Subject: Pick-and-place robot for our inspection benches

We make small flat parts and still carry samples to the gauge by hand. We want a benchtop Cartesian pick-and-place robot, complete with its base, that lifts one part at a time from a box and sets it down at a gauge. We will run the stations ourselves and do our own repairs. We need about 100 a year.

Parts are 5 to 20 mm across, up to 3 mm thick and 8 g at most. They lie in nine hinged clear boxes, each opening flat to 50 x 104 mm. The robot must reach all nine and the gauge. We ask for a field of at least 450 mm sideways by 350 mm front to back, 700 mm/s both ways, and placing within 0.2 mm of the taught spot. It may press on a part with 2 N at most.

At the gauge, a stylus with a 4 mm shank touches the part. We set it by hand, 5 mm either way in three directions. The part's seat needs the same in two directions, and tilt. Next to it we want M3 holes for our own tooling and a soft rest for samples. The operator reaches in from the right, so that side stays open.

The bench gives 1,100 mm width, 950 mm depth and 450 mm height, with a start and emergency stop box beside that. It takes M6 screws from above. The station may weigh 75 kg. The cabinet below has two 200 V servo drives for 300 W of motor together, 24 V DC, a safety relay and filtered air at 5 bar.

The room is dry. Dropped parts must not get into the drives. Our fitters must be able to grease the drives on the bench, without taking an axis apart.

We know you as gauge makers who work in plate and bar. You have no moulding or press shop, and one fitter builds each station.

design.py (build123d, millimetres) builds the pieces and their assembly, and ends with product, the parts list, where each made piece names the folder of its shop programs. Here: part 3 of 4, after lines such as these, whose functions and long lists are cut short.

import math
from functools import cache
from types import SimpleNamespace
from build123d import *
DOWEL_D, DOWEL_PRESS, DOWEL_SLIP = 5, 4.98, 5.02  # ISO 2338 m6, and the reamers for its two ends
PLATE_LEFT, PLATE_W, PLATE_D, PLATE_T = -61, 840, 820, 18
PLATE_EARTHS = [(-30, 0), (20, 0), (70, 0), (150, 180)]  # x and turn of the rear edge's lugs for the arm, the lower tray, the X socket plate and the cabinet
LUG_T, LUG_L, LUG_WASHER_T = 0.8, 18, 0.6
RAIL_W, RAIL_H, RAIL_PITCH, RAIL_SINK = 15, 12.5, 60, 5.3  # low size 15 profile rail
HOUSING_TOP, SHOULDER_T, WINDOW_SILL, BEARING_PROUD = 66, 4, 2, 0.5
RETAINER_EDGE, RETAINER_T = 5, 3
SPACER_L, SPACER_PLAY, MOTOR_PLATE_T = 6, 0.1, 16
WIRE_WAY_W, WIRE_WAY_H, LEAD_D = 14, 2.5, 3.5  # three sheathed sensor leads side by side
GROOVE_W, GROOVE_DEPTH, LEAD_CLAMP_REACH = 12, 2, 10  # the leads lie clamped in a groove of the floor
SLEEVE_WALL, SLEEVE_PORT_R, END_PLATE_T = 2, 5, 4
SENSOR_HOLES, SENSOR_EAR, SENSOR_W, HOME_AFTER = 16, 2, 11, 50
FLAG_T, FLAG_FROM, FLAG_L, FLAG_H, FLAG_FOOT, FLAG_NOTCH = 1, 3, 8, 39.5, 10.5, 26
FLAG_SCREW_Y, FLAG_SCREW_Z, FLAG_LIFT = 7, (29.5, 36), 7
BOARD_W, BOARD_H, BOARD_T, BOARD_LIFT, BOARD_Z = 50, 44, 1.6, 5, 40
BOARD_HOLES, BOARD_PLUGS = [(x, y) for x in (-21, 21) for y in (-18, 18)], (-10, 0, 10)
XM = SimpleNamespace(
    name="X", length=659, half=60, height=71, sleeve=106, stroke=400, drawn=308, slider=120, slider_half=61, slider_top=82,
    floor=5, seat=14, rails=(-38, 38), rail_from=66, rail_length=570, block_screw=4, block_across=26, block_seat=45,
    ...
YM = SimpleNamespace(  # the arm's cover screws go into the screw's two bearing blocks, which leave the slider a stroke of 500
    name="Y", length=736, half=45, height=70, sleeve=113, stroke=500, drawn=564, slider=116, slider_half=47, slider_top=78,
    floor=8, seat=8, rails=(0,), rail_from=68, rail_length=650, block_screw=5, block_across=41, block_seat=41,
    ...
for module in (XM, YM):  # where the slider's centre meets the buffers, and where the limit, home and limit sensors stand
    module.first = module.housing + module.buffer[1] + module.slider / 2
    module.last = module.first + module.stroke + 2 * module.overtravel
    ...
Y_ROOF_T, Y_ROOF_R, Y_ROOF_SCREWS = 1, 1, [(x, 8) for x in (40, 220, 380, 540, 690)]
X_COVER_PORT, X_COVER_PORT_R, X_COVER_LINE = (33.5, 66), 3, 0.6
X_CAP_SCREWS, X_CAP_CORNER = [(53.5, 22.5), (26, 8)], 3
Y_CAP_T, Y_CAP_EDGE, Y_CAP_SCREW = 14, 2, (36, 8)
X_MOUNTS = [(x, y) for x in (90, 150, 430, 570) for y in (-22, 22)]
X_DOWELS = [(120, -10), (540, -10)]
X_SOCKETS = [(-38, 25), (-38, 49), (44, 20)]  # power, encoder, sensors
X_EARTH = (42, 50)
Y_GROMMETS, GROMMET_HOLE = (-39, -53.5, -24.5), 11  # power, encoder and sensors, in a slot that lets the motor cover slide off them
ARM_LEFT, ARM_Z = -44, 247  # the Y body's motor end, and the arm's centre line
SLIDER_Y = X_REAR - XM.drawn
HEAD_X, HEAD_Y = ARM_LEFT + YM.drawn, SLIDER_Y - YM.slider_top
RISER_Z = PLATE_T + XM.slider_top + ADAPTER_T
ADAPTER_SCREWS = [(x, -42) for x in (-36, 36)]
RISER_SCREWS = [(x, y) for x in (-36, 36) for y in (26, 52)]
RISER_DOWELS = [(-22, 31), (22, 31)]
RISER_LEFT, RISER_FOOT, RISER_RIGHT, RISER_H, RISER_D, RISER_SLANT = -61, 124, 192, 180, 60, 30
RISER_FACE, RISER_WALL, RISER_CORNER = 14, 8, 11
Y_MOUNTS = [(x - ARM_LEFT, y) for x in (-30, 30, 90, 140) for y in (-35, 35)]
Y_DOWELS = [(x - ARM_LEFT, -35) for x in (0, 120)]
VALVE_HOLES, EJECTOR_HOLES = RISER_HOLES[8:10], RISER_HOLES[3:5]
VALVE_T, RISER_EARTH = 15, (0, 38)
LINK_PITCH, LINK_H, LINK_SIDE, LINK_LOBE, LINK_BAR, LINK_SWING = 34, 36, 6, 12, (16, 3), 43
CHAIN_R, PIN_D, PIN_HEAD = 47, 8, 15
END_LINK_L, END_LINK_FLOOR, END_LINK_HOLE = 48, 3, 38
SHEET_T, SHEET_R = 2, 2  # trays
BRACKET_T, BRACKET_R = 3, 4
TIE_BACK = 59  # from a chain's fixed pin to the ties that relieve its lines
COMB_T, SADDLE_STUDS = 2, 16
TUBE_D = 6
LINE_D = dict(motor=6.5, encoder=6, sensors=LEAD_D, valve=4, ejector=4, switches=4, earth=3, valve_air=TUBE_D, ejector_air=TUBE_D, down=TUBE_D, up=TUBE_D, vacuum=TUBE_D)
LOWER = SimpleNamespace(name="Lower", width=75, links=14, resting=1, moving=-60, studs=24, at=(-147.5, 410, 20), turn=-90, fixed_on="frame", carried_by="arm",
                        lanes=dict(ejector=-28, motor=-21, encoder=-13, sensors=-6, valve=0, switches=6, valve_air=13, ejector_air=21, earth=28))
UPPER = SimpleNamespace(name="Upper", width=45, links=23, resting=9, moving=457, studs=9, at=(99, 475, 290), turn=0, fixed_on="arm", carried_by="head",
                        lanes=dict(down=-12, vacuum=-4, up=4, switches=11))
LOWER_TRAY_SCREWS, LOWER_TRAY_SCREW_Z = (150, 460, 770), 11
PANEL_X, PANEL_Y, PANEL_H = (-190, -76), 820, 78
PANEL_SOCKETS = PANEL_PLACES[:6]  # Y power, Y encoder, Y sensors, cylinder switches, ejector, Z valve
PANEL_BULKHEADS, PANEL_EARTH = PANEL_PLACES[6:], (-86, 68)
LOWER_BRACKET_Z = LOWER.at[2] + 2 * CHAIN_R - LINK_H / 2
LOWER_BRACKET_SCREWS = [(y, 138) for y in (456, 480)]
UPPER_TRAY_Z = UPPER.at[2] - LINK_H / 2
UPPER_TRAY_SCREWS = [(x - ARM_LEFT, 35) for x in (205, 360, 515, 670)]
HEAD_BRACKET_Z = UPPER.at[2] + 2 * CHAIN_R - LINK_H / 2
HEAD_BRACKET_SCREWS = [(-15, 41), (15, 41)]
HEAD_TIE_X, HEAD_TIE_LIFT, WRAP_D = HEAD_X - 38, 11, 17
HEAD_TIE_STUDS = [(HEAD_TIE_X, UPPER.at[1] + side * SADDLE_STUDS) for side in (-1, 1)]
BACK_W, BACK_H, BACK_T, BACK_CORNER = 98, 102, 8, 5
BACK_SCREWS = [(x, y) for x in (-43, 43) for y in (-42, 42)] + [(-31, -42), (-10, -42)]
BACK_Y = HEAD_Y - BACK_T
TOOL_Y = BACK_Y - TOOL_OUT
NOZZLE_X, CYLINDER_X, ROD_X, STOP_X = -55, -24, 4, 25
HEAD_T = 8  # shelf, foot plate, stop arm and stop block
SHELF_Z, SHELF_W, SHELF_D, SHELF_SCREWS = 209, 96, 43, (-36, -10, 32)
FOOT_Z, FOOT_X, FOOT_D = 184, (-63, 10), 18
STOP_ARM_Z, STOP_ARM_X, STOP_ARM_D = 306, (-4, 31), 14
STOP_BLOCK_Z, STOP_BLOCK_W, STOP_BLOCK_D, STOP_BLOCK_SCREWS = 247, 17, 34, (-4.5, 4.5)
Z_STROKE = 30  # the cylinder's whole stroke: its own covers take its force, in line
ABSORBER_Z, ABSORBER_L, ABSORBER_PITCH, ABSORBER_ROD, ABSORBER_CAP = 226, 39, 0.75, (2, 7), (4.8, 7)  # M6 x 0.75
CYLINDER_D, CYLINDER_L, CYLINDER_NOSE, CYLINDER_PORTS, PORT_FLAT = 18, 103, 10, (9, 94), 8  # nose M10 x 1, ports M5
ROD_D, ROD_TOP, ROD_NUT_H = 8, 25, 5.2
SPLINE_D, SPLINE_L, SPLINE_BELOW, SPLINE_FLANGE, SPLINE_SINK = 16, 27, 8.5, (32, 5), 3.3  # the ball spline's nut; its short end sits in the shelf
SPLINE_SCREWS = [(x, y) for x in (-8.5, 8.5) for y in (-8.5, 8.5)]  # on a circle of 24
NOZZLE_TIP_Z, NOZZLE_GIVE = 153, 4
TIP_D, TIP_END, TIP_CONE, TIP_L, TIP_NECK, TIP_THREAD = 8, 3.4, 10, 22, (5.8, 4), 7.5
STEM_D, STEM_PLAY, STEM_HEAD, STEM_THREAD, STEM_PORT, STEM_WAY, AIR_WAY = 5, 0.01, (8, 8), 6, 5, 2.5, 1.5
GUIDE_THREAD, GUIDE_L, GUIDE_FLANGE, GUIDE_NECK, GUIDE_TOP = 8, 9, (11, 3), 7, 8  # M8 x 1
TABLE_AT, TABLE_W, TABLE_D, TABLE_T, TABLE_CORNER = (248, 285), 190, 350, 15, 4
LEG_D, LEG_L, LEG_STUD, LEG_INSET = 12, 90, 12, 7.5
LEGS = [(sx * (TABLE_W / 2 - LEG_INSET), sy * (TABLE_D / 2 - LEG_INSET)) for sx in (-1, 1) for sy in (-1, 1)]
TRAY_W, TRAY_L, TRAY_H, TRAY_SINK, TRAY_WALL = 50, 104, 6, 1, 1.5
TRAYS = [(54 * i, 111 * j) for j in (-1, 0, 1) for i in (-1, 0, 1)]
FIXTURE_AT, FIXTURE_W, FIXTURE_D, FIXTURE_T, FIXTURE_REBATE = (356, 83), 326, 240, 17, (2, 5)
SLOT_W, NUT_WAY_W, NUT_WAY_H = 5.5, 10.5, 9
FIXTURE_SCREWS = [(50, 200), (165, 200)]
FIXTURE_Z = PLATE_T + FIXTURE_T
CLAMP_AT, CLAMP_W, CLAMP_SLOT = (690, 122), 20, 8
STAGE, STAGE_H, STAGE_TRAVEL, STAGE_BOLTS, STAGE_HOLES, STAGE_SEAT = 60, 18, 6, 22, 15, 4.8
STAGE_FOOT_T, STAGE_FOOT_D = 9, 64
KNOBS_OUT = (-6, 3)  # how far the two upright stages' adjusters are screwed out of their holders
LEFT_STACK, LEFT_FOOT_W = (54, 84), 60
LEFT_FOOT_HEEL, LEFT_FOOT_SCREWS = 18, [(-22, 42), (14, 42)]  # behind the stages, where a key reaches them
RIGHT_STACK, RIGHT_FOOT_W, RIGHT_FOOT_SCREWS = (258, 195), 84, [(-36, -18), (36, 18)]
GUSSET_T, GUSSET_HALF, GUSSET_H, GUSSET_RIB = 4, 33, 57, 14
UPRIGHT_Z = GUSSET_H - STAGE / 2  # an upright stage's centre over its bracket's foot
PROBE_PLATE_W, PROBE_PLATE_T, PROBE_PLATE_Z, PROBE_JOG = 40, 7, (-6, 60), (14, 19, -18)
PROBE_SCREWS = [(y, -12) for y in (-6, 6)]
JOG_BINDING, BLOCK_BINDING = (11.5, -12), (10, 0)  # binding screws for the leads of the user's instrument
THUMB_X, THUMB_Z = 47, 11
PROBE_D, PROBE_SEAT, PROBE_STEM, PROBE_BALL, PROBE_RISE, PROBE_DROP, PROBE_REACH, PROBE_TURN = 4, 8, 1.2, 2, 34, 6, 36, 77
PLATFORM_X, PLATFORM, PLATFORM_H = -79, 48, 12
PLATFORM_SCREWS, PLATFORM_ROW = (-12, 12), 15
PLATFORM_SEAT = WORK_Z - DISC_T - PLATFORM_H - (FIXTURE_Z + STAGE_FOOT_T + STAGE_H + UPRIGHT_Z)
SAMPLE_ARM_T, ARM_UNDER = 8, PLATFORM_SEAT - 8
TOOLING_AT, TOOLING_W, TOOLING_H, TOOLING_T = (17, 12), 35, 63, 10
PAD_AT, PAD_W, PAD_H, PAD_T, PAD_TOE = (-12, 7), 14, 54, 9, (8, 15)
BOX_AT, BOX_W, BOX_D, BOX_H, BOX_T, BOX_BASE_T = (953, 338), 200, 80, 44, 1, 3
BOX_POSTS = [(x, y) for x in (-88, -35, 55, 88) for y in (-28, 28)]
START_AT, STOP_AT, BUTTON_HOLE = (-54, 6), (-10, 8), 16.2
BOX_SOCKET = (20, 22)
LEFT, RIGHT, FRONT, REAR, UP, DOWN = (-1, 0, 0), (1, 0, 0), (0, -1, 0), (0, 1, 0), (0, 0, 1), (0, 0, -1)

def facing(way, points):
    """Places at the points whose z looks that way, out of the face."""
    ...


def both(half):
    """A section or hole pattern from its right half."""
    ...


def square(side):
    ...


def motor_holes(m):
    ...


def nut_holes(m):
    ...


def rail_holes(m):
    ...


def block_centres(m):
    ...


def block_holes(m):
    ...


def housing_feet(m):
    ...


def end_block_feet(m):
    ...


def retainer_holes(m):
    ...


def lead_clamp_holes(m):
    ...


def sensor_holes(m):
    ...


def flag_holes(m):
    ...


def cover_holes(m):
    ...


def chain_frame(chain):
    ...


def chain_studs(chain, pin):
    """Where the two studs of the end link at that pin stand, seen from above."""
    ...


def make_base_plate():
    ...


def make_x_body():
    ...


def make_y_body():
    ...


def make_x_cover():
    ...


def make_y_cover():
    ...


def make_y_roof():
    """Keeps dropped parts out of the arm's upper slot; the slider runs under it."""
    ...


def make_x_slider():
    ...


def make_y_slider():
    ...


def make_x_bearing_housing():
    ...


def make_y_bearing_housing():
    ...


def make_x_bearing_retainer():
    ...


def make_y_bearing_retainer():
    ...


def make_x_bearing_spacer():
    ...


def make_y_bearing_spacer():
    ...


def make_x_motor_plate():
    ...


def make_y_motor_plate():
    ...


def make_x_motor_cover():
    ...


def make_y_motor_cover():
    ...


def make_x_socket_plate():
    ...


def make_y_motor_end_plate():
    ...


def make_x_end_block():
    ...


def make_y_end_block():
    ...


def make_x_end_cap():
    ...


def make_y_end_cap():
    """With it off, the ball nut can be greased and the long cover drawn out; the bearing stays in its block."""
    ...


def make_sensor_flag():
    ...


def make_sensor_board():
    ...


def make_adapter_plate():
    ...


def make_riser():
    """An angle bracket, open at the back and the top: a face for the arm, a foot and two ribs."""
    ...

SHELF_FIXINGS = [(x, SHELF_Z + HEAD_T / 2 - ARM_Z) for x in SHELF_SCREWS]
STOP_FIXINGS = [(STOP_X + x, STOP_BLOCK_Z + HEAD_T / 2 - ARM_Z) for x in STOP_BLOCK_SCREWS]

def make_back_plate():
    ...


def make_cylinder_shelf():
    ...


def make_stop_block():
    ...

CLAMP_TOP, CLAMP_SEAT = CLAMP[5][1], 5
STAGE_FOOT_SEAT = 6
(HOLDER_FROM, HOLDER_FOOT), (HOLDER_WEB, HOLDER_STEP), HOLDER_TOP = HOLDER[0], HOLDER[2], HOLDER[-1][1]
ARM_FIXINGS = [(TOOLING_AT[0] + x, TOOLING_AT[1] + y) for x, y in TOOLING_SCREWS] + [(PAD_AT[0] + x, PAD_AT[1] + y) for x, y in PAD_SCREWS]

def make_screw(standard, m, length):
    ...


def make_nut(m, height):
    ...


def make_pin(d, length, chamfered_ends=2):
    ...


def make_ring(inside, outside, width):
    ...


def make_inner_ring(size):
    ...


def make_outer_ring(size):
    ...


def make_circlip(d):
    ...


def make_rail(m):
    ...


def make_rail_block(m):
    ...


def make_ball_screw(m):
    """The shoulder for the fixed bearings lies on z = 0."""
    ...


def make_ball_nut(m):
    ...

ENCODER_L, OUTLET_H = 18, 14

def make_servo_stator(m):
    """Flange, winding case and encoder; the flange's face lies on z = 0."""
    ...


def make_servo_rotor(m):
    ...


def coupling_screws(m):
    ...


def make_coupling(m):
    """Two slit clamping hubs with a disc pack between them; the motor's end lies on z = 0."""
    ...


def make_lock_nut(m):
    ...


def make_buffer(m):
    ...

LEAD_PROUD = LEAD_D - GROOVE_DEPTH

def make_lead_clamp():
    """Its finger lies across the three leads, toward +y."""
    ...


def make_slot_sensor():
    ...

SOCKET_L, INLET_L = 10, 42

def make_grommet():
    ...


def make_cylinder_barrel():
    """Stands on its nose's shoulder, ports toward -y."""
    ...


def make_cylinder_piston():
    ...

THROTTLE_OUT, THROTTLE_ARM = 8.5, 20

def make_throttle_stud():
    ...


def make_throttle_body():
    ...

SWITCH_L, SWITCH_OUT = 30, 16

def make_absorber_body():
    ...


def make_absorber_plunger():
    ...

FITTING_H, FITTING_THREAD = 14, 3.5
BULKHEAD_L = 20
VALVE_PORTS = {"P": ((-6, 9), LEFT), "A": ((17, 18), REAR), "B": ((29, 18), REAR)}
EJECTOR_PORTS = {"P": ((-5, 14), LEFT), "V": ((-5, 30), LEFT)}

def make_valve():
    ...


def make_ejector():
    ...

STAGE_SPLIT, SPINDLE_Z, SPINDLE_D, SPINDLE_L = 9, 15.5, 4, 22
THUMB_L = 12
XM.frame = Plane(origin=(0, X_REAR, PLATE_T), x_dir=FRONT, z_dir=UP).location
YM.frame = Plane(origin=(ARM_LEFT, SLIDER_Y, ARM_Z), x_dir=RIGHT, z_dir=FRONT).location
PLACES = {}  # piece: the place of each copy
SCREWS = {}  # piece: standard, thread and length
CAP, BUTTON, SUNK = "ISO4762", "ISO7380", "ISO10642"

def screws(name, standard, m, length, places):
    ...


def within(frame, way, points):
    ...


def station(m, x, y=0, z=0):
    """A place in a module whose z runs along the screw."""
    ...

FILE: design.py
def place_module(m):
    n, frame, face = m.name, m.frame, m.drawn + m.slider / 2
    shoulder = m.housing + BEARING_PROUD
    pair, far, rear = shoulder - 2 * m.bearing[2], shoulder + m.thread, -m.sleeve - END_PLATE_T
    for name in ("body", "cover", "bearing housing", "motor cover"):
        PLACES[f"{n} {name}"] = [frame]
    for name, stations in {"ball screw": [shoulder], "ball nut": [face], "bearing retainer": [shoulder], "bearing spacer": [pair - SPACER_L],
                           "fixed bearing inner ring": [pair, pair + m.bearing[2]], "fixed bearing outer ring": [pair, pair + m.bearing[2]],
                           "far bearing inner ring": [far], "far bearing outer ring": [far], "circlip": [far + m.far_bearing[2] + 0.2],
                           "lock nut": [pair - SPACER_L - m.lock_nut[1]], "coupling": [m.coupling[1]], "servo rotor": [-MOTOR_PLATE_T]}.items():
        PLACES[f"{n} {name}"] = [station(m, x, 0, m.axis) for x in stations]
    PLACES.update({
        f"{n} rail": [frame * Pos(m.rail_from, y, m.seat) for y in m.rails],
        f"{n} rail block": [frame * Pos(m.drawn + x, y, m.seat) for x, y in block_centres(m)],
        f"{n} slider": [frame * Pos(m.drawn, 0, 0)],
        f"{n} motor plate": [station(m, -MOTOR_PLATE_T)],
        f"{n} servo stator": [station(m, -MOTOR_PLATE_T, 0, m.axis) * Rot(0, 0, m.motor_turn)],
        f"{n} end block": [station(m, m.length - m.end_block)],
        f"{n} buffer": [p for way, x in ((RIGHT, m.housing), (LEFT, m.length - m.end_block)) for p in within(frame, way, [(x, y, z) for y, z in both([m.buffer_at])])],
        f"{n} lead clamp": [frame * Pos(x, y, m.floor) * Rot(0, 0, 90 + 90 * m.inward) for x, y in lead_clamp_holes(m)],
        f"{n} slot sensor": [frame * Pos(x, m.sensor_y, m.sensor_z) for x in m.sensors],
        f"{n} sensor flag": [frame * Pos(face, m.sensor_y, m.sensor_z + FLAG_LIFT)],
        f"{n} sensor board": [station(m, BOARD_LIFT - m.sleeve, 0, BOARD_Z)],
        f"{n} board spacer": [station(m, -m.sleeve, y, BOARD_Z + z) for y, z in BOARD_HOLES]})
    screws(f"{n} rail screw", CAP, 4, 16 if m is XM else 14, within(frame, UP, [(m.rail_from + x, y, m.seat + RAIL_H - RAIL_SINK) for y in m.rails for x in rail_holes(m)]))
    screws(f"{n} block screw", CAP, m.block_screw, 12 if m is XM else 16, within(frame, UP, [(m.drawn + x, y, m.block_seat) for x, y in block_holes(m)]))
    screws(f"{n} sensor screw", CAP, 3, 6, within(frame, UP, [(x, y, m.sensor_z + SENSOR_EAR) for x, y in sensor_holes(m)]))
    screws(f"{n} housing screw", SUNK, 5, 16, within(frame, DOWN, [(x, y, 0) for x, y in housing_feet(m)]))
    screws(f"{n} end block screw", SUNK, 5, 16, within(frame, DOWN, [(x, y, 0) for x, y in end_block_feet(m)]))
    screws(f"{n} clamp screw", BUTTON, 3, 6, within(frame, UP, [(x, y, m.floor + LEAD_PROUD) for x, y in lead_clamp_holes(m)]))
    screws(f"{n} retainer screw", SUNK, 3, 8, [station(m, shoulder + RETAINER_T, y, m.axis + z) for y, z in retainer_holes(m)])
    screws(f"{n} coupling screw", CAP, m.clamp_screw, 4 * m.clamp_screw, [PLACES[f"{n} coupling"][0] * place for place in coupling_screws(m)])
    screws(f"{n} nut screw", CAP, 4, 16, [station(m, face + m.flange_t, y, z) for y, z in nut_holes(m)])
    screws(f"{n} flag screw", CAP, 3, 6, [station(m, face + FLAG_T, y, z) for y, z in flag_holes(m)])
    screws(f"{n} motor screw", CAP, m.motor_screw, 30, within(frame, LEFT, [(-MOTOR_PLATE_T - m.motor_flange, y, z) for y, z in motor_holes(m)]))
    screws(f"{n} motor cover screw", BUTTON, 3, 8, [p for way in (FRONT, REAR) for p in within(frame, way, [(-MOTOR_PLATE_T / 2, way[1] * m.half, z) for z in m.sleeve_screws])])
    screws(f"{n} end plate screw", SUNK, 3, 10, within(frame, LEFT, [(rear, y, z) for y, z in both(m.ports)]))
    screws(f"{n} board screw", CAP, 3, 10, [station(m, BOARD_LIFT + BOARD_T - m.sleeve, y, BOARD_Z + z) for y, z in BOARD_HOLES])
    screws(f"{n} cover screw", SUNK, 3, m.cover_screw, within(frame, UP, [(x, y, m.height) for x, y in cover_holes(m)]))


place_module(XM)
place_module(YM)
PANEL_NUT_H = 2.8
RISER_AT = Pos(0, SLIDER_Y, RISER_Z)
PLACES.update({
    "Base plate": [Pos()],
    "X end cap": [station(XM, XM.length)],
    "X socket plate": [station(XM, -XM.sleeve - END_PLATE_T)],
    "X socket nut": [station(XM, -XM.sleeve, y, z) for y, z in X_SOCKETS],
    "X dowel": [XM.frame * Pos(x, y, XM.floor - 16) for x, y in X_DOWELS],
    "Y end cap": [station(YM, YM.length)],
    "Y roof": [YM.frame],
    "Y motor end plate": [station(YM, -YM.sleeve - END_PLATE_T)],
    "Y dowel": [YM.frame * Pos(x, y, -8) for x, y in Y_DOWELS],
    "Grommet": [YM.frame * Pos(x, 0, 0) for x in Y_GROMMETS],
    "Adapter plate": [RISER_AT],
    "Riser": [RISER_AT],
    "Riser dowel": [RISER_AT * Pos(x, y, -17) for x, y in RISER_DOWELS],
    "Z valve": within(RISER_AT, FRONT, [(VALVE_HOLES[0][0], RISER_FACE, VALVE_HOLES[0][1])]),
    "Vacuum ejector": within(RISER_AT, FRONT, [(EJECTOR_HOLES[0][0], RISER_FACE, EJECTOR_HOLES[0][1])])})
screws("X cap screw", SUNK, 3, 10, [station(XM, XM.length + END_PLATE_T, y, z) for y, z in both([*X_CAP_SCREWS, X_COVER_PORT])])
screws("X mounting screw", CAP, 6, 20, within(XM.frame, UP, [(x, y, XM.floor) for x, y in X_MOUNTS]))
screws("Y cap screw", CAP, 4, 16, [station(YM, YM.length + Y_CAP_T - 5, y, z) for y, z in both([Y_CAP_SCREW])])
screws("Y roof screw", BUTTON, 3, 6, within(YM.frame, REAR, [(x, YM.half + Y_ROOF_T, z) for x, z in Y_ROOF_SCREWS]))
screws("Y mounting screw", CAP, 6, 25, within(YM.frame, DOWN, [(x, y, -RISER_FACE) for x, y in Y_MOUNTS]))
screws("Adapter screw with thread lock", CAP, 6, 10, within(RISER_AT, UP, [(x, y, -6.5) for x, y in ADAPTER_SCREWS]))
screws("Riser screw", CAP, 6, 25, within(RISER_AT, UP, [(x, y, RISER_WALL) for x, y in RISER_SCREWS]))
screws("Valve screw", CAP, 4, 25, within(RISER_AT, REAR, [(x, RISER_FACE + VALVE_T, z) for x, z in VALVE_HOLES + EJECTOR_HOLES]))


def on_tool_line(x, z):
    return Pos(HEAD_X + x, TOOL_Y, z)


BACK_AT = Pos(HEAD_X, HEAD_Y, ARM_Z) * Plane.XZ.location
SHELF_TOP, FOOT_TOP = SHELF_Z + HEAD_T, FOOT_Z + HEAD_T
STEM_Z = FOOT_TOP + GUIDE_TOP
SWITCH_Z = 285
THROTTLES = [on_tool_line(CYLINDER_X, SHELF_TOP + z) * Pos(0, -PORT_FLAT, 0) * Plane.XZ.location * Rot(0, 0, turn) for z, turn in zip(CYLINDER_PORTS, (90, 180))]
PLACES.update({
    "Back plate": [BACK_AT],
    "Cylinder shelf": [on_tool_line(0, SHELF_Z)],
    "Stop block": [on_tool_line(STOP_X, STOP_BLOCK_Z)],
    "Absorber body": [on_tool_line(STOP_X, ABSORBER_Z)],
    "Absorber plunger": [on_tool_line(STOP_X, ABSORBER_Z + ABSORBER_L)],
    "Stop nut": [on_tool_line(STOP_X, z) for z in (STOP_BLOCK_Z + HEAD_T, STOP_BLOCK_Z - 3)],
    "Cylinder barrel": [on_tool_line(CYLINDER_X, SHELF_TOP)],
    "Cylinder piston": [on_tool_line(CYLINDER_X, SHELF_TOP)],
    "Cylinder nut": [on_tool_line(CYLINDER_X, SHELF_Z)],
    "Piston rod nut": [on_tool_line(CYLINDER_X, z) for z in (FOOT_TOP, FOOT_Z - 2.5)],
    "Throttle stud": THROTTLES,
    "Throttle body": THROTTLES,
    "Cylinder switch": [on_tool_line(CYLINDER_X, SWITCH_Z - Z_STROKE) * Rot(0, 0, -90), on_tool_line(CYLINDER_X, SWITCH_Z)],
    "Switch lamp": within(on_tool_line(CYLINDER_X, SWITCH_Z), FRONT, [(0, -SWITCH_OUT, 0)]),
    "Spline nut": [on_tool_line(ROD_X, SHELF_TOP)],
    "Guide rod": [on_tool_line(ROD_X, FOOT_TOP)],
    "Stop arm": [on_tool_line(0, STOP_ARM_Z)],
    "Guide rod nut": [on_tool_line(ROD_X, z) for z in (STOP_ARM_Z - ROD_NUT_H, STOP_ARM_Z + HEAD_T, FOOT_Z - ROD_NUT_H)],
    "Foot plate": [on_tool_line(0, FOOT_Z)],
    "Nozzle bush": [on_tool_line(NOZZLE_X, FOOT_TOP)],
    "Nozzle stem": [on_tool_line(NOZZLE_X, STEM_Z)],
    "Nozzle fitting": [on_tool_line(NOZZLE_X, STEM_Z + STEM_HEAD[1]) * Rot(0, 0, 30)],
    "Nozzle spring": [on_tool_line(NOZZLE_X, NOZZLE_TIP_Z + TIP_L)],
    "Nozzle tip": [on_tool_line(NOZZLE_X, NOZZLE_TIP_Z)]})
screws("Back plate screw", CAP, 4, 12, within(BACK_AT, UP, [(x, y, BACK_T - 4.5) for x, y in BACK_SCREWS]))
screws("Shelf screw", SUNK, 4, 16, within(BACK_AT, DOWN, [(x, y, 0) for x, y in SHELF_FIXINGS]))
screws("Stop block screw", SUNK, 3, 16, within(BACK_AT, DOWN, [(x, y, 0) for x, y in STOP_FIXINGS]))
screws("Spline nut screw", CAP, 3, 8, [on_tool_line(ROD_X, SHELF_TOP + SPLINE_FLANGE[1] - SPLINE_SINK) * Pos(x, y, 0) for x, y in SPLINE_SCREWS])
screws("Head bracket screw with thread lock", BUTTON, 4, 10, within(BACK_AT, UP, [(x, y, BACK_T + BRACKET_T) for x, y in HEAD_BRACKET_SCREWS]))


def halved(too_small, low, high):
    for _ in range(40):
        middle = (low + high) / 2
        low, high = (middle, high) if too_small(middle) else (low, middle)
    return low


@cache
def chain_pins(links, moving):
    """(x, z) of each pin of a chain whose moving end is at x = moving: a lower run, a half circle and an upper run."""
    def pins(bend):
        def at(s):
            turn = min(max((s - bend) / CHAIN_R, 0), math.pi)
            return min(s, bend) + CHAIN_R * math.sin(turn) - max(s - bend - math.pi * CHAIN_R, 0), CHAIN_R * (1 - math.cos(turn))
        runs = [0]
        for _ in range(links):
            runs.append(halved(lambda s: math.dist(at(s), at(runs[-1])) < LINK_PITCH, runs[-1], runs[-1] + 1.1 * LINK_PITCH))
        return [at(s) for s in runs]
    return pins(halved(lambda bend: pins(bend)[-1][0] < moving, 0, links * LINK_PITCH - math.pi * CHAIN_R))


def link_angles(chain, travel=0):
    pins = chain_pins(chain.links, chain.moving + travel)
    return [math.degrees(math.atan2(abs(b[1] - a[1]), b[0] - a[0])) for a, b in zip(pins, pins[1:])]


def place_chain(chain, combs):
    n, frame = chain.name, chain_frame(chain)
    links = [frame * Pos(x, 0, z) * Rot(0, -angle, 0) for (x, z), angle in zip(chain_pins(chain.links, chain.moving), link_angles(chain) + [180])]
    floors = [Pos(x, y, chain.at[2] + rise - LINK_H / 2) for pin, rise in ((0, 0), (chain.moving, 2 * CHAIN_R)) for x, y in chain_studs(chain, pin)]
    PLACES.update({
        f"{n} fixed end link": [frame],
        f"{n} chain link": links[:-1],
        f"{n} moving end link": links[-1:],
        f"{n} chain pin": [p for link in links for way in (FRONT, REAR) for p in within(link, way, [(0, way[1] * chain.width / 2, 0)])],
        f"{n} chain stud": [floor * Pos(0, 0, -t) for floor, t in zip(floors, (SHEET_T, SHEET_T, BRACKET_T, BRACKET_T))],
        f"{n} strain relief": [frame, frame * Pos(chain.moving, 0, 2 * CHAIN_R)][:combs],
        f"{n} chain nut": [floor * Pos(0, 0, END_LINK_FLOOR + COMB_T * (k < 2 * combs)) for k, floor in enumerate(floors)]})


place_chain(LOWER, combs=2)
place_chain(UPPER, combs=1)
x_sockets = within(XM.frame, LEFT, [(-XM.sleeve - END_PLATE_T, y, z) for y, z in X_SOCKETS])
panel_sockets = facing(REAR, [(x, PANEL_Y, z) for x, z in PANEL_SOCKETS])
BOX_TOP = Pos(*BOX_AT, BOX_H)
box_socket = facing(REAR, [(BOX_AT[0] + BOX_SOCKET[0], BOX_AT[1] + BOX_D / 2, BOX_SOCKET[1])])
earth_studs = [facing(REAR, [(x, PLATE_D, PLATE_T / 2)])[0] * Rot(0, 0, turn) for x, turn in PLATE_EARTHS] + [RISER_AT * Pos(*RISER_EARTH, RISER_WALL) * Rot(0, 0, -90)]
earth_bolts = [facing(REAR, [(PANEL_EARTH[0], PANEL_Y, PANEL_EARTH[1])])[0] * Rot(0, 0, 225), within(XM.frame, LEFT, [(-XM.sleeve - END_PLATE_T, *X_EARTH)])[0]]
PLACES.update({
    "Lower tray": [Pos()],
    "Earth toothed washer": earth_studs + earth_bolts,  # its teeth cut through the anodising
    "Earth lug": [place * Pos(0, 0, LUG_WASHER_T) for place in earth_studs + earth_bolts],
    "Earth nut": [place * Pos(0, 0, -t) * Rot(180, 0, 0) for place, t in zip(earth_bolts, (SHEET_T, END_PLATE_T))],
    "Lower bracket": [Pos(0, 0, LOWER_BRACKET_Z - BRACKET_T)],
    "Upper tray": [Pos(0, 0, UPPER_TRAY_Z - SHEET_T)],
    "Head bracket": [Pos(HEAD_X, BACK_Y - BRACKET_T, HEAD_BRACKET_Z)],
    "Head tie mount": [Pos(HEAD_TIE_X, UPPER.at[1], HEAD_BRACKET_Z)],
    "Saddle stud": [Pos(x, y, HEAD_BRACKET_Z - BRACKET_T) for x, y in HEAD_TIE_STUDS],
    "Saddle nut": [Pos(x, y, HEAD_BRACKET_Z + COMB_T) for x, y in HEAD_TIE_STUDS],
    "Motor socket": x_sockets[:1],
    "Motor inlet": panel_sockets[:1],
    "Encoder socket": [x_sockets[1], panel_sockets[1]],
    "Signal socket": [x_sockets[2], *panel_sockets[2:], *box_socket],
    "Panel socket nut": facing(FRONT, [(x, PANEL_Y - SHEET_T, z) for x, z in PANEL_SOCKETS]),
    "Air bulkhead": facing(REAR, [(x, PANEL_Y, z) for x, z in PANEL_BULKHEADS]),
    "Bulkhead nut": facing(FRONT, [(x, PANEL_Y - SHEET_T, z) for x, z in PANEL_BULKHEADS]),
    "Box cover": [BOX_TOP],
    "Box base": [Pos(*BOX_AT, 0)],
    "Box post": [Pos(*BOX_AT, BOX_BASE_T) * Pos(x, y) for x, y in BOX_POSTS],
    "Box socket nut": [box_socket[0] * Pos(0, 0, -BOX_T - PANEL_NUT_H)],
    "Start button body": [BOX_TOP * Pos(*START_AT)],
    "Start button cap": [BOX_TOP * Pos(*START_AT)],
    "Emergency stop body": [BOX_TOP * Pos(*STOP_AT)],
    "Emergency stop head": [BOX_TOP * Pos(*STOP_AT)],
    "Button nut": [BOX_TOP * Pos(x, y, -BOX_T - PANEL_NUT_H) for x, y in (START_AT, STOP_AT)]})
for name, length, places in (("Earth stud", 8, earth_studs), ("Earth bolt", 12, earth_bolts)):
    screws(name, CAP, 5, length, [place * Pos(0, 0, LUG_T + LUG_WASHER_T) for place in places])
screws("Lower tray screw with thread lock", BUTTON, 4, 8, facing(LEFT, [(PLATE_LEFT - SHEET_T, y, LOWER_TRAY_SCREW_Z) for y in LOWER_TRAY_SCREWS]))
screws("Lower bracket screw with thread lock", BUTTON, 4, 10, facing(LEFT, [(RISER_LEFT - BRACKET_T, y, z) for y, z in LOWER_BRACKET_SCREWS]))
screws("Upper tray screw with thread lock", BUTTON, 4, 8, within(YM.frame, DOWN, [(x, y, -SHEET_T) for x, y in UPPER_TRAY_SCREWS]))
screws("Box screw", BUTTON, 3, 8, [BOX_TOP * Pos(x, y) for x, y in BOX_POSTS])

TABLE = Pos(*TABLE_AT, PLATE_T + LEG_L)
FIXTURE = Pos(*FIXTURE_AT, FIXTURE_Z)
LEFT_FOOT, RIGHT_FOOT = FIXTURE * Pos(*LEFT_STACK), FIXTURE * Pos(*RIGHT_STACK)

UPRIGHT = Pos(GUSSET_HALF + STAGE_H, 0, UPRIGHT_Z) * Plane(origin=(0, 0, 0), x_dir=DOWN, z_dir=LEFT).location
GUSSETS = [LEFT_FOOT * Pos(0, 0, STAGE_FOOT_T + 2 * STAGE_H), RIGHT_FOOT * Pos(0, 0, STAGE_FOOT_T + STAGE_H) * Rot(0, 0, -90)]
LEVEL_STAGES = [LEFT_FOOT * Pos(0, 0, STAGE_FOOT_T) * Rot(0, 0, -90), LEFT_FOOT * Pos(0, 0, STAGE_FOOT_T + STAGE_H), RIGHT_FOOT * Pos(0, 0, STAGE_FOOT_T) * Rot(0, 0, 180)]
UPRIGHT_STAGES = [gusset * UPRIGHT for gusset in GUSSETS]
SPINDLE = facing(LEFT, [(-STAGE / 2, 0, SPINDLE_Z)])[0]
PROBE_PLATE = Pos(UPRIGHT_STAGES[0].position)
PROBE_HOLDER = PROBE_PLATE * Pos(PROBE_JOG[1], 0, PROBE_SCREWS[0][1])
SAMPLE_ARM_AT = Pos(UPRIGHT_STAGES[1].position) * Plane.XZ.location
PLATFORM_AT = Pos(UPRIGHT_STAGES[1].position) * Pos(PLATFORM_X, -SAMPLE_ARM_T / 2 - PLATFORM_ROW, PLATFORM_SEAT)
FOOT_FIXINGS = [LEFT_FOOT * Pos(x, y) for x, y in LEFT_FOOT_SCREWS] + [RIGHT_FOOT * Pos(x, y) for x, y in RIGHT_FOOT_SCREWS]
PLACES.update({
    "Table top": [TABLE],
    "Table leg": [TABLE * Pos(x, y, -LEG_L) for x, y in LEGS],
    "Tray": [TABLE * Pos(x, y, TABLE_T - TRAY_SINK) for x, y in TRAYS],
    "Fixture plate": [Pos(*FIXTURE_AT, PLATE_T)],
    "Toe clamp": [Pos(*CLAMP_AT, PLATE_T)],
    "Slot nut": [p * Pos(0, 0, NUT_WAY_H - FIXTURE_T) for p in FOOT_FIXINGS],
    "Left stage foot": [LEFT_FOOT],
    "Right stage foot": [RIGHT_FOOT],
    "Stage base": LEVEL_STAGES + UPRIGHT_STAGES,
    "Stage table": LEVEL_STAGES + UPRIGHT_STAGES,
    "Stage lock": LEVEL_STAGES + [UPRIGHT_STAGES[0] * Rot(0, 0, 180), UPRIGHT_STAGES[1]],
    "Stage micrometer": [stage * SPINDLE for stage in LEVEL_STAGES],
    "Stage knob": [stage * SPINDLE * Pos(0, 0, out) for stage, out in zip(UPRIGHT_STAGES, KNOBS_OUT)],
    "Stage collar": [UPRIGHT_STAGES[1] * SPINDLE],
    "Gusset bracket": GUSSETS,
    "Probe plate": [PROBE_PLATE],
    "Holder block": [PROBE_HOLDER],
    "Probe holder": [PROBE_HOLDER],
    "Probe": [PROBE_HOLDER * Pos(THUMB_X, 0, HOLDER_TOP - PROBE_SEAT) * Rot(0, 0, PROBE_TURN)],
    "Thumb screw": within(PROBE_HOLDER, FRONT, [(THUMB_X, -PROBE_D / 2 - THUMB_L, THUMB_Z)]),
    "Sample arm": [SAMPLE_ARM_AT],
    "Tooling plate": [SAMPLE_ARM_AT * Pos(*TOOLING_AT, SAMPLE_ARM_T)],
    "Guide pad": [SAMPLE_ARM_AT * Pos(*PAD_AT, SAMPLE_ARM_T)],
    "Tilt platform": [PLATFORM_AT],
    "Sample disc": [PLATFORM_AT * Pos(0, 0, PLATFORM_H)]})
screws("Table screw", CAP, 4, 16, [TABLE * Pos(x, y, TABLE_T - 5) for x, y in LEGS])
screws("Fixture screw", CAP, 6, 20, [FIXTURE * Pos(x, y, -7) for x, y in FIXTURE_SCREWS])
screws("Toe clamp screw", CAP, 6, 45, [Pos(*CLAMP_AT, PLATE_T + CLAMP_TOP - CLAMP_SEAT)])
screws("Stage foot screw", CAP, 5, 16, [p * Pos(0, 0, STAGE_FOOT_T - STAGE_FOOT_SEAT) for p in FOOT_FIXINGS])
screws("Stage screw", CAP, 4, 10, [stage * Pos(0, side * STAGE_BOLTS, STAGE_SEAT) for stage in LEVEL_STAGES for side in (-1, 1)])
screws("Gusset foot screw", CAP, 4, 10, [gusset * Pos(x, y, GUSSET_T) for gusset in GUSSETS for x, y in square(2 * STAGE_HOLES)])
screws("Gusset face screw", CAP, 4, 10, [p for gusset in GUSSETS for p in within(gusset, LEFT, [(GUSSET_HALF - GUSSET_T, y, UPRIGHT_Z + z) for y, z in square(2 * STAGE_HOLES)])])
screws("Probe plate screw", CAP, 4, 10, within(PROBE_PLATE, RIGHT, [(PROBE_PLATE_T - 4, side * STAGE_HOLES, STAGE_HOLES) for side in (-1, 1)]))
screws("Holder block screw", CAP, 3, 10, within(PROBE_PLATE, LEFT, [(PROBE_JOG[0], y, z) for y, z in PROBE_SCREWS]))
screws("Probe holder screw", CAP, 3, 12, within(PROBE_HOLDER, RIGHT, [(HOLDER_WEB, y, 0) for y, _ in PROBE_SCREWS]))
screws("Binding screw", CAP, 4, 6, [PROBE_PLATE * Pos(*JOG_BINDING, PROBE_PLATE_Z[0] + PROBE_PLATE_T), PROBE_HOLDER * Pos(*BLOCK_BINDING, HOLDER_STEP)])
screws("Sample arm screw", CAP, 4, 10, [SAMPLE_ARM_AT * Pos(x, y, SAMPLE_ARM_T - 4.5) for x, y in square(2 * STAGE_HOLES)])
screws("Tooling screw", CAP, 3, 10, [SAMPLE_ARM_AT * Pos(x, y, SAMPLE_ARM_T + 5) for x, y in ARM_FIXINGS])
screws("Platform screw", CAP, 3, 12, within(SAMPLE_ARM_AT, FRONT, [(PLATFORM_X + x, ARM_UNDER, SAMPLE_ARM_T / 2) for x in PLATFORM_SCREWS]))


def placed(name, piece):
    return [place * piece for place in PLACES[name]]


def screwed(name):
    return placed(name, make_screw(*SCREWS[name]))


# ================================================================ helpers for the product's tables
def copies(*names):
    return [f"{name}-{k + 1}" for name in names for k in range(len(PLACES[name]))]


def point(place, x=0, y=0, z=0):
    return [round(v, 3) for v in (place * Pos(x, y, z)).position]


def heading(place, way=UP):
    return [round(v, 4) for v in (place * Pos(*way)).position - place.position]


def put(names, way, travel):
    return {"put": [names] if isinstance(names, str) else names, "from": list(way), "travel": travel}


def drive_in(name, numbers=None, travel=80):
    """One step for each direction from which those screws go in."""
    ways = {}
    for k, place in enumerate(PLACES[name], 1):
        if numbers is None or k in numbers:
            ways.setdefault(tuple(heading(place)), []).append(f"{name}-{k}")
    return [put(names, way, travel) for way, names in ways.items()]


def group(name, way, travel, first, *steps):
    return [{"group": name, "steps": [{"put": [first]}, *steps]}, put(f"@{name}", way, travel)]


def module_steps(m, end_plate, *fitted):
    """From the bare body to the closed motor cover; the far end stays open for the long cover."""
    n, up, far, near = m.name, heading(m.frame), heading(m.frame, RIGHT), heading(m.frame, LEFT)
    rings = lambda which, k: [f"{n} {which} bearing {ring} ring-{k}" for ring in ("inner", "outer")]
    return [
        put(copies(f"{n} rail"), up, 80), *drive_in(f"{n} rail screw"),  # each rail is clamped against its shoulder while its screws are tightened
        put(copies(f"{n} slot sensor"), up, 5) | {"path": [[20 * v for v in up], [m.length * v for v in far]]}, *drive_in(f"{n} sensor screw", travel=20),
        put(copies(f"{n} lead clamp"), up, 80), *drive_in(f"{n} clamp screw"),
        *group(f"{n} housing", up, 80, f"{n} bearing housing-1", put(rings("fixed", 1), far, 40), put(rings("fixed", 2), far, 40),
               put(f"{n} bearing retainer-1", far, 20), *drive_in(f"{n} retainer screw"), *drive_in(f"{n} buffer", (1, 2))),  # the retainer's screws get thread lock and 0.3 N m
        *drive_in(f"{n} housing screw"),
        put(copies(f"{n} rail block"), far, m.length), put(f"{n} slider-1", far, m.length), *drive_in(f"{n} block screw"),  # the blocks at the slider's edge first
        put(f"{n} sensor flag-1", far, m.length), *drive_in(f"{n} flag screw", travel=m.length),
        put([f"{n} ball screw-1", f"{n} ball nut-1"], far, m.length), put(f"{n} bearing spacer-1", near, 90), put(f"{n} lock nut-1", near, 90),
        put(rings("far", 1), far, 30), put(f"{n} circlip-1", far, 20),
        *group(f"{n} far end", far, 50, f"{n} end block-1", *drive_in(f"{n} buffer", (3, 4))), *drive_in(f"{n} end block screw"),
        *drive_in(f"{n} nut screw", travel=m.length),  # tightened through the end block with the slider run up to it, so that the nut takes the bearings' line
        put(f"{n} motor plate-1", near, 20),  # the coupling is clamped on the motor first; its other screw goes in loose, and is tightened through the housing's window
        *group(f"{n} motor", near, 60, f"{n} coupling-1", put([f"{n} servo stator-1", f"{n} servo rotor-1"], near, 30), *drive_in(f"{n} coupling screw")),
        *drive_in(f"{n} motor screw", travel=110),
        put(f"{n} motor cover-1", near, m.sleeve), *drive_in(f"{n} motor cover screw"),
        *group(f"{n} motor end", near, 40, end_plate, *fitted, put(copies(f"{n} board spacer"), far, 20), put(f"{n} sensor board-1", far, 20), *drive_in(f"{n} board screw")),
        *drive_in(f"{n} end plate screw")]


def link_body(chain, k):
    """The body of link k: 0 is the fixed end link, and the links beside it never leave the tray."""
    return chain.fixed_on if k <= chain.resting else chain.carried_by if k > chain.links else f"{chain.name.lower()} link {k}"


def link_copies(chain, k):
    n = chain.name
    link = f"{n} moving end link-1" if k > chain.links else f"{n} chain link-{k}"
    return [link, f"{n} chain pin-{2 * k - 1}", f"{n} chain pin-{2 * k}"]


def chain_steps(chain):
    steps, links = [], PLACES[f"{chain.name} chain link"] + PLACES[f"{chain.name} moving end link"]
    for k in range(1, chain.links + 2):
        way = (Vector(heading(links[k - 1], RIGHT)) + Vector(heading(links[max(k - 2, 0)], RIGHT))).normalized()
        steps += [put(link_copies(chain, k)[0], [round(v, 4) for v in way], 30), *drive_in(f"{chain.name} chain pin", (2 * k - 1, 2 * k), 10)]
    # The chain is bought joined up, and is laid into its tray with its end links over their studs
    return [{"group": f"{chain.name} chain", "steps": [{"put": [f"{chain.name} fixed end link-1"]}, *steps]}, {"put": [f"@{chain.name} chain"], "in_place": "threaded"}]


def chain_bends(chain, travel=0):
    angles = [0] + link_angles(chain, travel)
    return {link_body(chain, k): angles[k] - angles[k - 1] for k in range(chain.resting + 1, chain.links + 1)}


def chain_joints(chain):
    drawn, links = chain_bends(chain), PLACES[f"{chain.name} chain link"]
    return [{"name": name, "type": "hinge", "on": link_body(chain, k - 1), "moves": name, "at": point(links[k - 1]), "axis": heading(links[0], FRONT),
             "range": [round(-(k > chain.resting + 1) - drawn[name], 1), round(LINK_SWING - drawn[name], 1)], "limp": True} for k, name in enumerate(drawn, chain.resting + 1)]


def chain_loop(chain):
    end = PLACES[f"{chain.name} moving end link"][0]
    return {"between": [link_body(chain, chain.links), chain.carried_by], "at": point(end), "axis": heading(end, FRONT)}


def glide(start, end, seconds):
    """The nozzle goes from one spot of the bench to another, easing in and out, while both chains roll along."""
    steps, count = [], math.ceil(math.dist(start, end) / 8)
    for k in range(1, count + 1):
        share = (1 - math.cos(math.pi * k / count)) / 2
        y, x = (round(a + (b - a) * share - home, 1) for a, b, home in zip(start, end, (HEAD_X + NOZZLE_X, TOOL_Y)))
        move = {"X": x, "Y": y}
        for chain, travel in ((LOWER, -x), (UPPER, y)):
            drawn = chain_bends(chain)
            move.update({name: round(bend - drawn[name], 3) for name, bend in chain_bends(chain, travel).items()})
        steps.append({"move": move, "seconds": round(seconds / count, 3), "steady": True})
    return steps


def route(body, frame, *stops):
    """A stretch of cable on one body: each stop is a point and the way the cable runs there."""
    return [[body, point(frame, *at), heading(frame, tuple(Vector(way).normalized()))] for at, way in stops]


def cable(d, finish, *stretches):
    return {"d": d, "finish": finish, "through": [stop for stretch in stretches for stop in stretch]}


def through_chain(chain, line):
    lane = chain.lanes[line]
    stops = route(chain.fixed_on, chain_frame(chain), ((-TIE_BACK - 3, lane, 0), RIGHT))
    for k, link in enumerate(PLACES[f"{chain.name} chain link"], 1):
        stops += route(link_body(chain, k), link, ((LINK_PITCH / 2, lane, 0), RIGHT))
    return stops + route(chain.carried_by, PLACES[f"{chain.name} moving end link"][0], ((LINK_PITCH / 2, lane, 0), RIGHT))


def in_wrap(body, wrap, across=0, over=0):
    """The way of one cable in a spiral wrap, so far off its middle."""
    stops = []
    for at, way in wrap:
        way = Vector(way).normalized()
        side = way.cross(Vector(UP if body == "head" else FRONT)).normalized()
        stops.append((tuple(Vector(at) + side * across + side.cross(way) * over), tuple(way)))
    return route(body, Pos(), *stops)


def sensor_wires(m, body):
    wires, plug, inward = [], BOARD_LIFT + BOARD_T + 2.5 - m.sleeve, m.inward
    lanes, low = [m.wire_y + inward * (LEAD_D + 0.2) * k for k in (-1, 0, 1)], m.floor - GROOVE_DEPTH + LEAD_D / 2
    for k, x in enumerate(m.sensors):
        lane, socket = lanes[k], inward * BOARD_PLUGS[k]
        stops = [((x - SENSOR_HOLES / 2 - 3, m.sensor_y + 4 * inward, m.sensor_z + 2), LEFT), ((x - 24, m.sensor_y + 8.5 * inward, m.sensor_z + 2.2), (-1, 0.35 * inward, 0)),
                 ((x - 45, lanes[0], low), LEFT), ((x - 66, lane, low), LEFT), ((m.housing + 5, lane, low), LEFT), ((1, lane, low), LEFT), ((-22, lane, 5), LEFT)]
        stops += [((plug + 14, socket, 5), LEFT)] if m is XM else [((plug + 36, lane, 5), LEFT), ((plug + 11, socket - 9, 5.5), (-11, 9, 0))]
        wires.append(cable(LEAD_D, "black rubber", route(body, m.frame, *stops, ((plug, socket, BOARD_Z - BOARD_H / 2 + 1), UP))))
    return wires


BLUE = "#1450d2 plastic"
RISER_WRAP = [((-128, 572, 150), (0.3, 0, 1)), ((-108, 564, 205), (0.3, -0.3, 1))]
HEAD_WRAP = [((HEAD_TIE_X + 6, UPPER.at[1], HEAD_BRACKET_Z + HEAD_TIE_LIFT), LEFT), ((HEAD_TIE_X - 14, UPPER.at[1], HEAD_BRACKET_Z + HEAD_TIE_LIFT), LEFT),
             ((408, 446, 369), (-0.7, -0.7, -0.2)), ((388, 392, 352), (0, -1, -0.3)), ((416, 338, 336), (0.8, -0.55, -0.25))]


def harness():
    bench, floor = Pos(), SLIDER_Y + RISER_FACE + VALVE_T / 2
    valve, ejector = PLACES["Z valve"][0], PLACES["Vacuum ejector"][0]

    def lower_run(line):  # along the lower tray and through its chain
        x = LOWER.at[0] + LOWER.lanes[line]
        return (route("frame", bench, ((x, 560, LOWER.at[2]), FRONT)) + through_chain(LOWER, line)
                + route("arm", bench, ((x, LOWER.at[1] - LOWER.moving + TIE_BACK + 3, LOWER_BRACKET_Z + LINK_H / 2), REAR)))

    def fed(line, finish, inlet, depth, spot, *onward):  # from the socket panel through the lower chain, and up the wrap
        return cable(LINE_D[line], finish, route("frame", bench, ((inlet[0], PANEL_Y - depth, inlet[1]), FRONT)), lower_run(line), in_wrap("arm", RISER_WRAP, *spot), *onward)

    def bond(start, end, *between, body="frame"):  # an earth wire from one lug to another
        ends = [route(on, PLACES["Earth lug"][k - 1], ((-LUG_L, 0, 2.7), way)) for on, k, way in (("frame", start, LEFT), (body, end, RIGHT))]
        return cable(LINE_D["earth"], "green rubber", ends[0], *between, ends[1])

    def port(unit, ports, name, inward):
        at, way = ports[name]
        return route("arm", unit, ((*at, -VALVE_T / 2), tuple(Vector(way) * (-1 if inward else 1))))

    def into_motor_cover(k, *inside):
        return route("arm", YM.frame, ((Y_GROMMETS[k], 0, -60), UP), ((Y_GROMMETS[k], 0, 2), UP), *inside)

    def plug(m, k, way=UP):  # a motor's power or encoder plug, entered that way
        y, z = m.outlets[k]
        centre = Vector(-(m.motor + OUTLET_H) / 2, y, z)
        return route("frame" if m is XM else "arm", PLACES[f"{m.name} servo stator"][0], (tuple(centre - Vector(way).normalized() * OUTLET_H / 2), way))

    def to_head(line, *spot):
        return through_chain(UPPER, line) + in_wrap("head", HEAD_WRAP, *spot)

    def throttle(k):
        return route("head", THROTTLES[k], ((THROTTLE_ARM, 0, THROTTLE_OUT), LEFT))

    x_plug, y_plug = (BOARD_LIFT + BOARD_T + 2.5 - m.sleeve for m in (XM, YM))
    inner = SOCKET_L - END_PLATE_T - XM.sleeve
    splice = [((438, 330, 342), (1, 0, 0.2)), ((460, 331, 343), (1, 0.1, -0.15)), ((482, 333, 336), (1, 0, -0.4))]
    lower_switch, upper_switch = PLACES["Cylinder switch"]
    box_inlet = lambda x, z: ((BOX_SOCKET[0] + x, BOX_D / 2 - SOCKET_L, BOX_SOCKET[1] - BOX_H + z), REAR)
    return [
        # The X motor's two leads cross under and over its encoder, which gives the socket plate the slack to open.
        cable(6, "black rubber", route("frame", XM.frame, ((inner, *X_SOCKETS[0]), RIGHT), ((-76, 0, 10.5), REAR), ((-68, 27, 14), (0.8, 0.8, 0.35))), plug(XM, 0)),
        cable(5, "black rubber", route("frame", XM.frame, ((inner, *X_SOCKETS[1]), RIGHT), ((-78, 0, 64), REAR)), plug(XM, 1, (-0.8, 1, 0))),
        cable(LEAD_D, "grey rubber", route("frame", XM.frame, ((inner, *X_SOCKETS[2]), RIGHT), ((inner + 20, 48, 18), RIGHT), ((inner + 33, 50, 31), UP),
                                        ((inner + 20, 48, 44), (-1, -0.2, 0)), ((x_plug, BOARD_W / 2 - 1, BOARD_Z), FRONT))),  # X sensor board
        *sensor_wires(XM, "frame"), *sensor_wires(YM, "arm"),
        fed("motor", "#1d6b4f rubber", PANEL_SOCKETS[0], INLET_L, (-7, -3.5), into_motor_cover(0), plug(YM, 0, RIGHT)),
        fed("encoder", "black rubber", PANEL_SOCKETS[1], SOCKET_L, (-7, 3.5), into_motor_cover(1), plug(YM, 1, DOWN)),
        fed("sensors", "grey rubber", PANEL_SOCKETS[2], SOCKET_L, (-1, 7.5),
            into_motor_cover(2, ((-28, 16, 18), (-0.5, 1, 0.1)), ((-55, 35, 16), LEFT), ((y_plug + 14, 36, 14), LEFT), ((y_plug, 36, 27), UP), ((y_plug, BOARD_W / 2 - 1, BOARD_Z), FRONT))),
        fed("valve", "grey rubber", PANEL_SOCKETS[5], SOCKET_L, (-1, -7),
            route("arm", bench, ((-55, 556, 250), (1, -0.2, 0)), ((45, 520, 215), (1, -0.7, -0.6))), route("arm", valve, ((52, 3, 1 - VALVE_T), UP))),
        fed("ejector", "grey rubber", PANEL_SOCKETS[4], SOCKET_L, (-0.5, -2.3),
            route("arm", bench, ((-55, 564, 256), (1, 0, 0)), ((65, 528, 192), (1, -0.7, -0.8))), route("arm", ejector, ((47, 26, 1 - VALVE_T), UP))),
        fed("switches", "black rubber", PANEL_SOCKETS[3], SOCKET_L, (-0.5, 2.3), route("arm", bench, ((-72, 532, 275), (0.7, -0.6, 0.5))),
            to_head("switches", 3, 5), route("head", bench, *splice)),
        fed("valve_air", BLUE, PANEL_BULKHEADS[0], BULKHEAD_L, (6, 4), route("arm", bench, ((-66, 530, 236), (0.7, -0.7, 0)), ((-28, 472, 204), (0.6, -0.7, -0.4))),
            port(valve, VALVE_PORTS, "P", True)),
        fed("ejector_air", BLUE, PANEL_BULKHEADS[1], BULKHEAD_L, (6, -4), route("arm", bench, ((-66, 544, 228), (0.8, -0.5, -0.1)), ((-28, 496, 170), (0.4, -0.6, -0.7))),
            port(ejector, EJECTOR_PORTS, "P", True)),
        bond(1, 5, route("frame", bench, ((-70, 804, 9), (-0.2, -1, 0)), ((-100, 680, 6), (-0.25, -1, 0))), lower_run("earth"),
             route("arm", bench, ((-96, 564, 118), RIGHT), ((-30, 540, 121), (1, -0.8, 0))), body="arm"),  # to the riser
        bond(2, 6, route("frame", bench, ((-44, 834, 8), LEFT), ((-68, 828, 30), UP))),  # to the lower tray
        bond(3, 7, route("frame", bench, ((20, 842, 9), (-1, 1, 0)), ((3, 857, 38), UP))),  # to the X socket plate
        cable(TUBE_D, BLUE, port(valve, VALVE_PORTS, "A", False), route("arm", bench, ((18, floor + 1, 232), (-1, 0, 0.45)), ((-4, floor + 4, 262), UP)), to_head("down", -3.2, 3.2),
              route("head", bench, ((448, 312, 326), (1, -0.6, -0.5))), throttle(1)),  # down
        cable(TUBE_D, BLUE, port(valve, VALVE_PORTS, "B", False), route("arm", bench, ((30, floor + 12, 234), (-1, 0.5, 0.5)), ((8, floor + 25, 264), UP)), to_head("up", 3.6, -2),
              route("head", bench, ((454, 301, 314), (1, -0.6, -0.7)), ((481, 292, 278), (0.5, 0, -1))), throttle(0)),  # up
        cable(TUBE_D, BLUE, port(ejector, EJECTOR_PORTS, "V", False), route("arm", bench, ((6, floor + 20, 190), (-0.2, 0.2, 1)), ((-6, floor + 17, 252), UP)), to_head("vacuum", -3, -3.4),
              route("head", bench, ((456, 319, 309), (1, -0.3, -0.9)), ((476, 303, 275), (0.1, -0.2, -1))),
              route("nozzle", PLACES["Nozzle fitting"][0], ((0, 0, FITTING_H), DOWN))),  # vacuum
        cable(22, "white plastic", in_wrap("arm", RISER_WRAP)), cable(WRAP_D, "white plastic", in_wrap("head", HEAD_WRAP)),  # spiral wrap
        cable(12, "black rubber", route("head", bench, *splice)),  # sleeve over the switches' plugs
        cable(LEAD_D, "grey rubber", route("head", bench, splice[-1], ((504, 324, 328), (0.6, -0.7, -0.5)), ((520, 304, 272), DOWN), ((508, 304, 258), LEFT)),
              route("head", upper_switch, ((0, 3 - SWITCH_OUT, -SWITCH_L / 2), UP))),
        cable(LEAD_D, "grey rubber", route("head", bench, splice[-1], ((489, 332, 322), (-0.1, -0.1, -1)), ((482, 322, 295), (-0.1, -0.3, -1))),
              route("head", lower_switch, ((0, 3 - SWITCH_OUT, SWITCH_L / 2), DOWN))),
        *[cable(1.6, "red rubber", route("frame", BOX_TOP, ((STOP_AT[0] + 6, STOP_AT[1] + y, z), RIGHT), box_inlet(-y - 2, z + 24))) for y in (-1.5, 1.5) for z in (-20, -23)],
        *[cable(1.6, "white rubber", route("frame", BOX_TOP, ((START_AT[0] + 6, START_AT[1] + y, -24), RIGHT), ((STOP_AT[0], y - 5, -24), RIGHT), box_inlet(3 - y, -2)))
          for y in (-1.5, 1.5)]]


if __name__ == "__main__":
    assembly = Compound(children=[
        *placed("Base plate", make_base_plate()),  # Base plate
        *placed("X body", make_x_body()),  # X body
        *placed("X cover", make_x_cover()),  # X cover
        *placed("X slider", make_x_slider()),  # X slider
        *placed("X bearing housing", make_x_bearing_housing()),  # X bearing housing
        *placed("X bearing retainer", make_x_bearing_retainer()),  # X bearing retainer
        *placed("X bearing spacer", make_x_bearing_spacer()),  # X bearing spacer
        *placed("X motor plate", make_x_motor_plate()),  # X motor plate
        *placed("X motor cover", make_x_motor_cover()),  # X motor cover
        *placed("X end cap", make_x_end_cap()),  # X end cap
        *placed("X end block", make_x_end_block()),  # X end block
        *placed("X socket plate", make_x_socket_plate()),  # X socket plate
        *placed("X sensor flag", make_sensor_flag()),  # X sensor flag
        *placed("X sensor board", make_sensor_board()),  # X sensor board
        *placed("X rail", make_rail(XM)),  # X rail
        *placed("X rail block", make_rail_block(XM)),  # X rail block
        *placed("X ball screw", make_ball_screw(XM)),  # X ball screw
        *placed("X ball nut", make_ball_nut(XM)),  # X ball nut
        *placed("X fixed bearing inner ring", make_inner_ring(XM.bearing)),  # X fixed bearing inner ring
        *placed("X fixed bearing outer ring", make_outer_ring(XM.bearing)),  # X fixed bearing outer ring
        *placed("X far bearing inner ring", make_inner_ring(XM.far_bearing)),  # X far bearing inner ring
        *placed("X far bearing outer ring", make_outer_ring(XM.far_bearing)),  # X far bearing outer ring
        *placed("X circlip", make_circlip(XM.far_journal)),  # X circlip
        *placed("X lock nut", make_lock_nut(XM)),  # X lock nut
        *placed("X coupling", make_coupling(XM)),  # X coupling
        *placed("X servo stator", make_servo_stator(XM)),  # X servo stator
        *placed("X servo rotor", make_servo_rotor(XM)),  # X servo rotor
        *placed("X buffer", make_buffer(XM)),  # X buffer
        *placed("X lead clamp", make_lead_clamp()),  # X lead clamp
        *screwed("X clamp screw"),  # X clamp screw
        *placed("X slot sensor", make_slot_sensor()),  # X slot sensor
        *placed("X board spacer", make_ring(3.2, 6, BOARD_LIFT)),  # X board spacer
        *placed("X dowel", make_pin(DOWEL_D, 16)),  # X dowel
        *screwed("X rail screw"),  # X rail screw
        *screwed("X block screw"),  # X block screw
        *screwed("X sensor screw"),  # X sensor screw
        *screwed("X housing screw"),  # X housing screw
        *screwed("X retainer screw"),  # X retainer screw
        *screwed("X coupling screw"),  # X coupling screw
        *screwed("X nut screw"),  # X nut screw
        *screwed("X flag screw"),  # X flag screw
        *screwed("X motor screw"),  # X motor screw
        *screwed("X motor cover screw"),  # X motor cover screw
        *screwed("X end plate screw"),  # X end plate screw
        *screwed("X board screw"),  # X board screw
        *screwed("X cover screw"),  # X cover screw
        *screwed("X cap screw"),  # X cap screw
        *screwed("X mounting screw"),  # X mounting screw
        *screwed("X end block screw"),  # X end block screw
        *placed("X socket nut", make_nut(16, PANEL_NUT_H)),  # X socket nut
        *placed("Y body", make_y_body()),  # Y body
        *placed("Y cover", make_y_cover()),  # Y cover
        *placed("Y slider", make_y_slider()),  # Y slider
        *placed("Y bearing housing", make_y_bearing_housing()),  # Y bearing housing
        *placed("Y bearing retainer", make_y_bearing_retainer()),  # Y bearing retainer
        *placed("Y bearing spacer", make_y_bearing_spacer()),  # Y bearing spacer
        *placed("Y motor plate", make_y_motor_plate()),  # Y motor plate
        *placed("Y motor cover", make_y_motor_cover()),  # Y motor cover
        *placed("Y end cap", make_y_end_cap()),  # Y end cap
        *placed("Y roof", make_y_roof()),  # Y roof
        *placed("Y end block", make_y_end_block()),  # Y end block
        *placed("Y motor end plate", make_y_motor_end_plate()),  # Y motor end plate
        *placed("Y sensor flag", make_sensor_flag()),  # Y sensor flag
        *placed("Y sensor board", make_sensor_board()),  # Y sensor board
        *placed("Y rail", make_rail(YM)),  # Y rail
        *placed("Y rail block", make_rail_block(YM)),  # Y rail block
        *placed("Y ball screw", make_ball_screw(YM)),  # Y ball screw
        *placed("Y ball nut", make_ball_nut(YM)),  # Y ball nut
        *placed("Y fixed bearing inner ring", make_inner_ring(YM.bearing)),  # Y fixed bearing inner ring
        *placed("Y fixed bearing outer ring", make_outer_ring(YM.bearing)),  # Y fixed bearing outer ring
        *placed("Y far bearing inner ring", make_inner_ring(YM.far_bearing)),  # Y far bearing inner ring
        *placed("Y far bearing outer ring", make_outer_ring(YM.far_bearing)),  # Y far bearing outer ring
        *placed("Y circlip", make_circlip(YM.far_journal)),  # Y circlip
        *placed("Y lock nut", make_lock_nut(YM)),  # Y lock nut
        *placed("Y coupling", make_coupling(YM)),  # Y coupling
        *placed("Y servo stator", make_servo_stator(YM)),  # Y servo stator
        *placed("Y servo rotor", make_servo_rotor(YM)),  # Y servo rotor
        *placed("Y buffer", make_buffer(YM)),  # Y buffer
        *placed("Y lead clamp", make_lead_clamp()),  # Y lead clamp
        *screwed("Y clamp screw"),  # Y clamp screw
        *placed("Y slot sensor", make_slot_sensor()),  # Y slot sensor
        *placed("Y board spacer", make_ring(3.2, 6, BOARD_LIFT)),  # Y board spacer
        *placed("Y dowel", make_pin(DOWEL_D, 16)),  # Y dowel
        *screwed("Y rail screw"),  # Y rail screw
        *screwed("Y block screw"),  # Y block screw
        *screwed("Y sensor screw"),  # Y sensor screw
        *screwed("Y housing screw"),  # Y housing screw
        *screwed("Y retainer screw"),  # Y retainer screw
        *screwed("Y coupling screw"),  # Y coupling screw
        *screwed("Y nut screw"),  # Y nut screw
        *screwed("Y flag screw"),  # Y flag screw
        *screwed("Y motor screw"),  # Y motor screw
        *screwed("Y motor cover screw"),  # Y motor cover screw
        *screwed("Y end plate screw"),  # Y end plate screw
        *screwed("Y board screw"),  # Y board screw
        *screwed("Y cover screw"),  # Y cover screw
        *screwed("Y cap screw"),  # Y cap screw
        *screwed("Y roof screw"),  # Y roof screw
        *screwed("Y mounting screw"),  # Y mounting screw
        *screwed("Y end block screw"),  # Y end block screw
        *placed("Grommet", make_grommet()),  # Grommet
        *placed("Adapter plate", make_adapter_plate()),  # Adapter plate
        *placed("Riser", make_riser()),  # Riser
        *placed("Riser dowel", make_pin(DOWEL_D, 24)),  # Riser dowel
        *placed("Z valve", make_valve()),  # Z valve
        *placed("Vacuum ejector", make_ejector()),  # Vacuum ejector
        *screwed("Adapter screw with thread lock"),  # Adapter screw with thread lock
        *screwed("Riser screw"),  # Riser screw
        *screwed("Valve screw"),  # Valve screw
        *placed("Back plate", make_back_plate()),  # Back plate
        *placed("Cylinder shelf", make_cylinder_shelf()),  # Cylinder shelf
        *placed("Stop block", make_stop_block()),  # Stop block
        *placed("Absorber body", make_absorber_body()),  # Absorber body
        *placed("Absorber plunger", make_absorber_plunger()),  # Absorber plunger
        *placed("Cylinder barrel", make_cylinder_barrel()),  # Cylinder barrel
        *placed("Cylinder piston", make_cylinder_piston()),  # Cylinder piston
        *placed("Throttle stud", make_throttle_stud()),  # Throttle stud
        *placed("Throttle body", make_throttle_body()),  # Throttle body
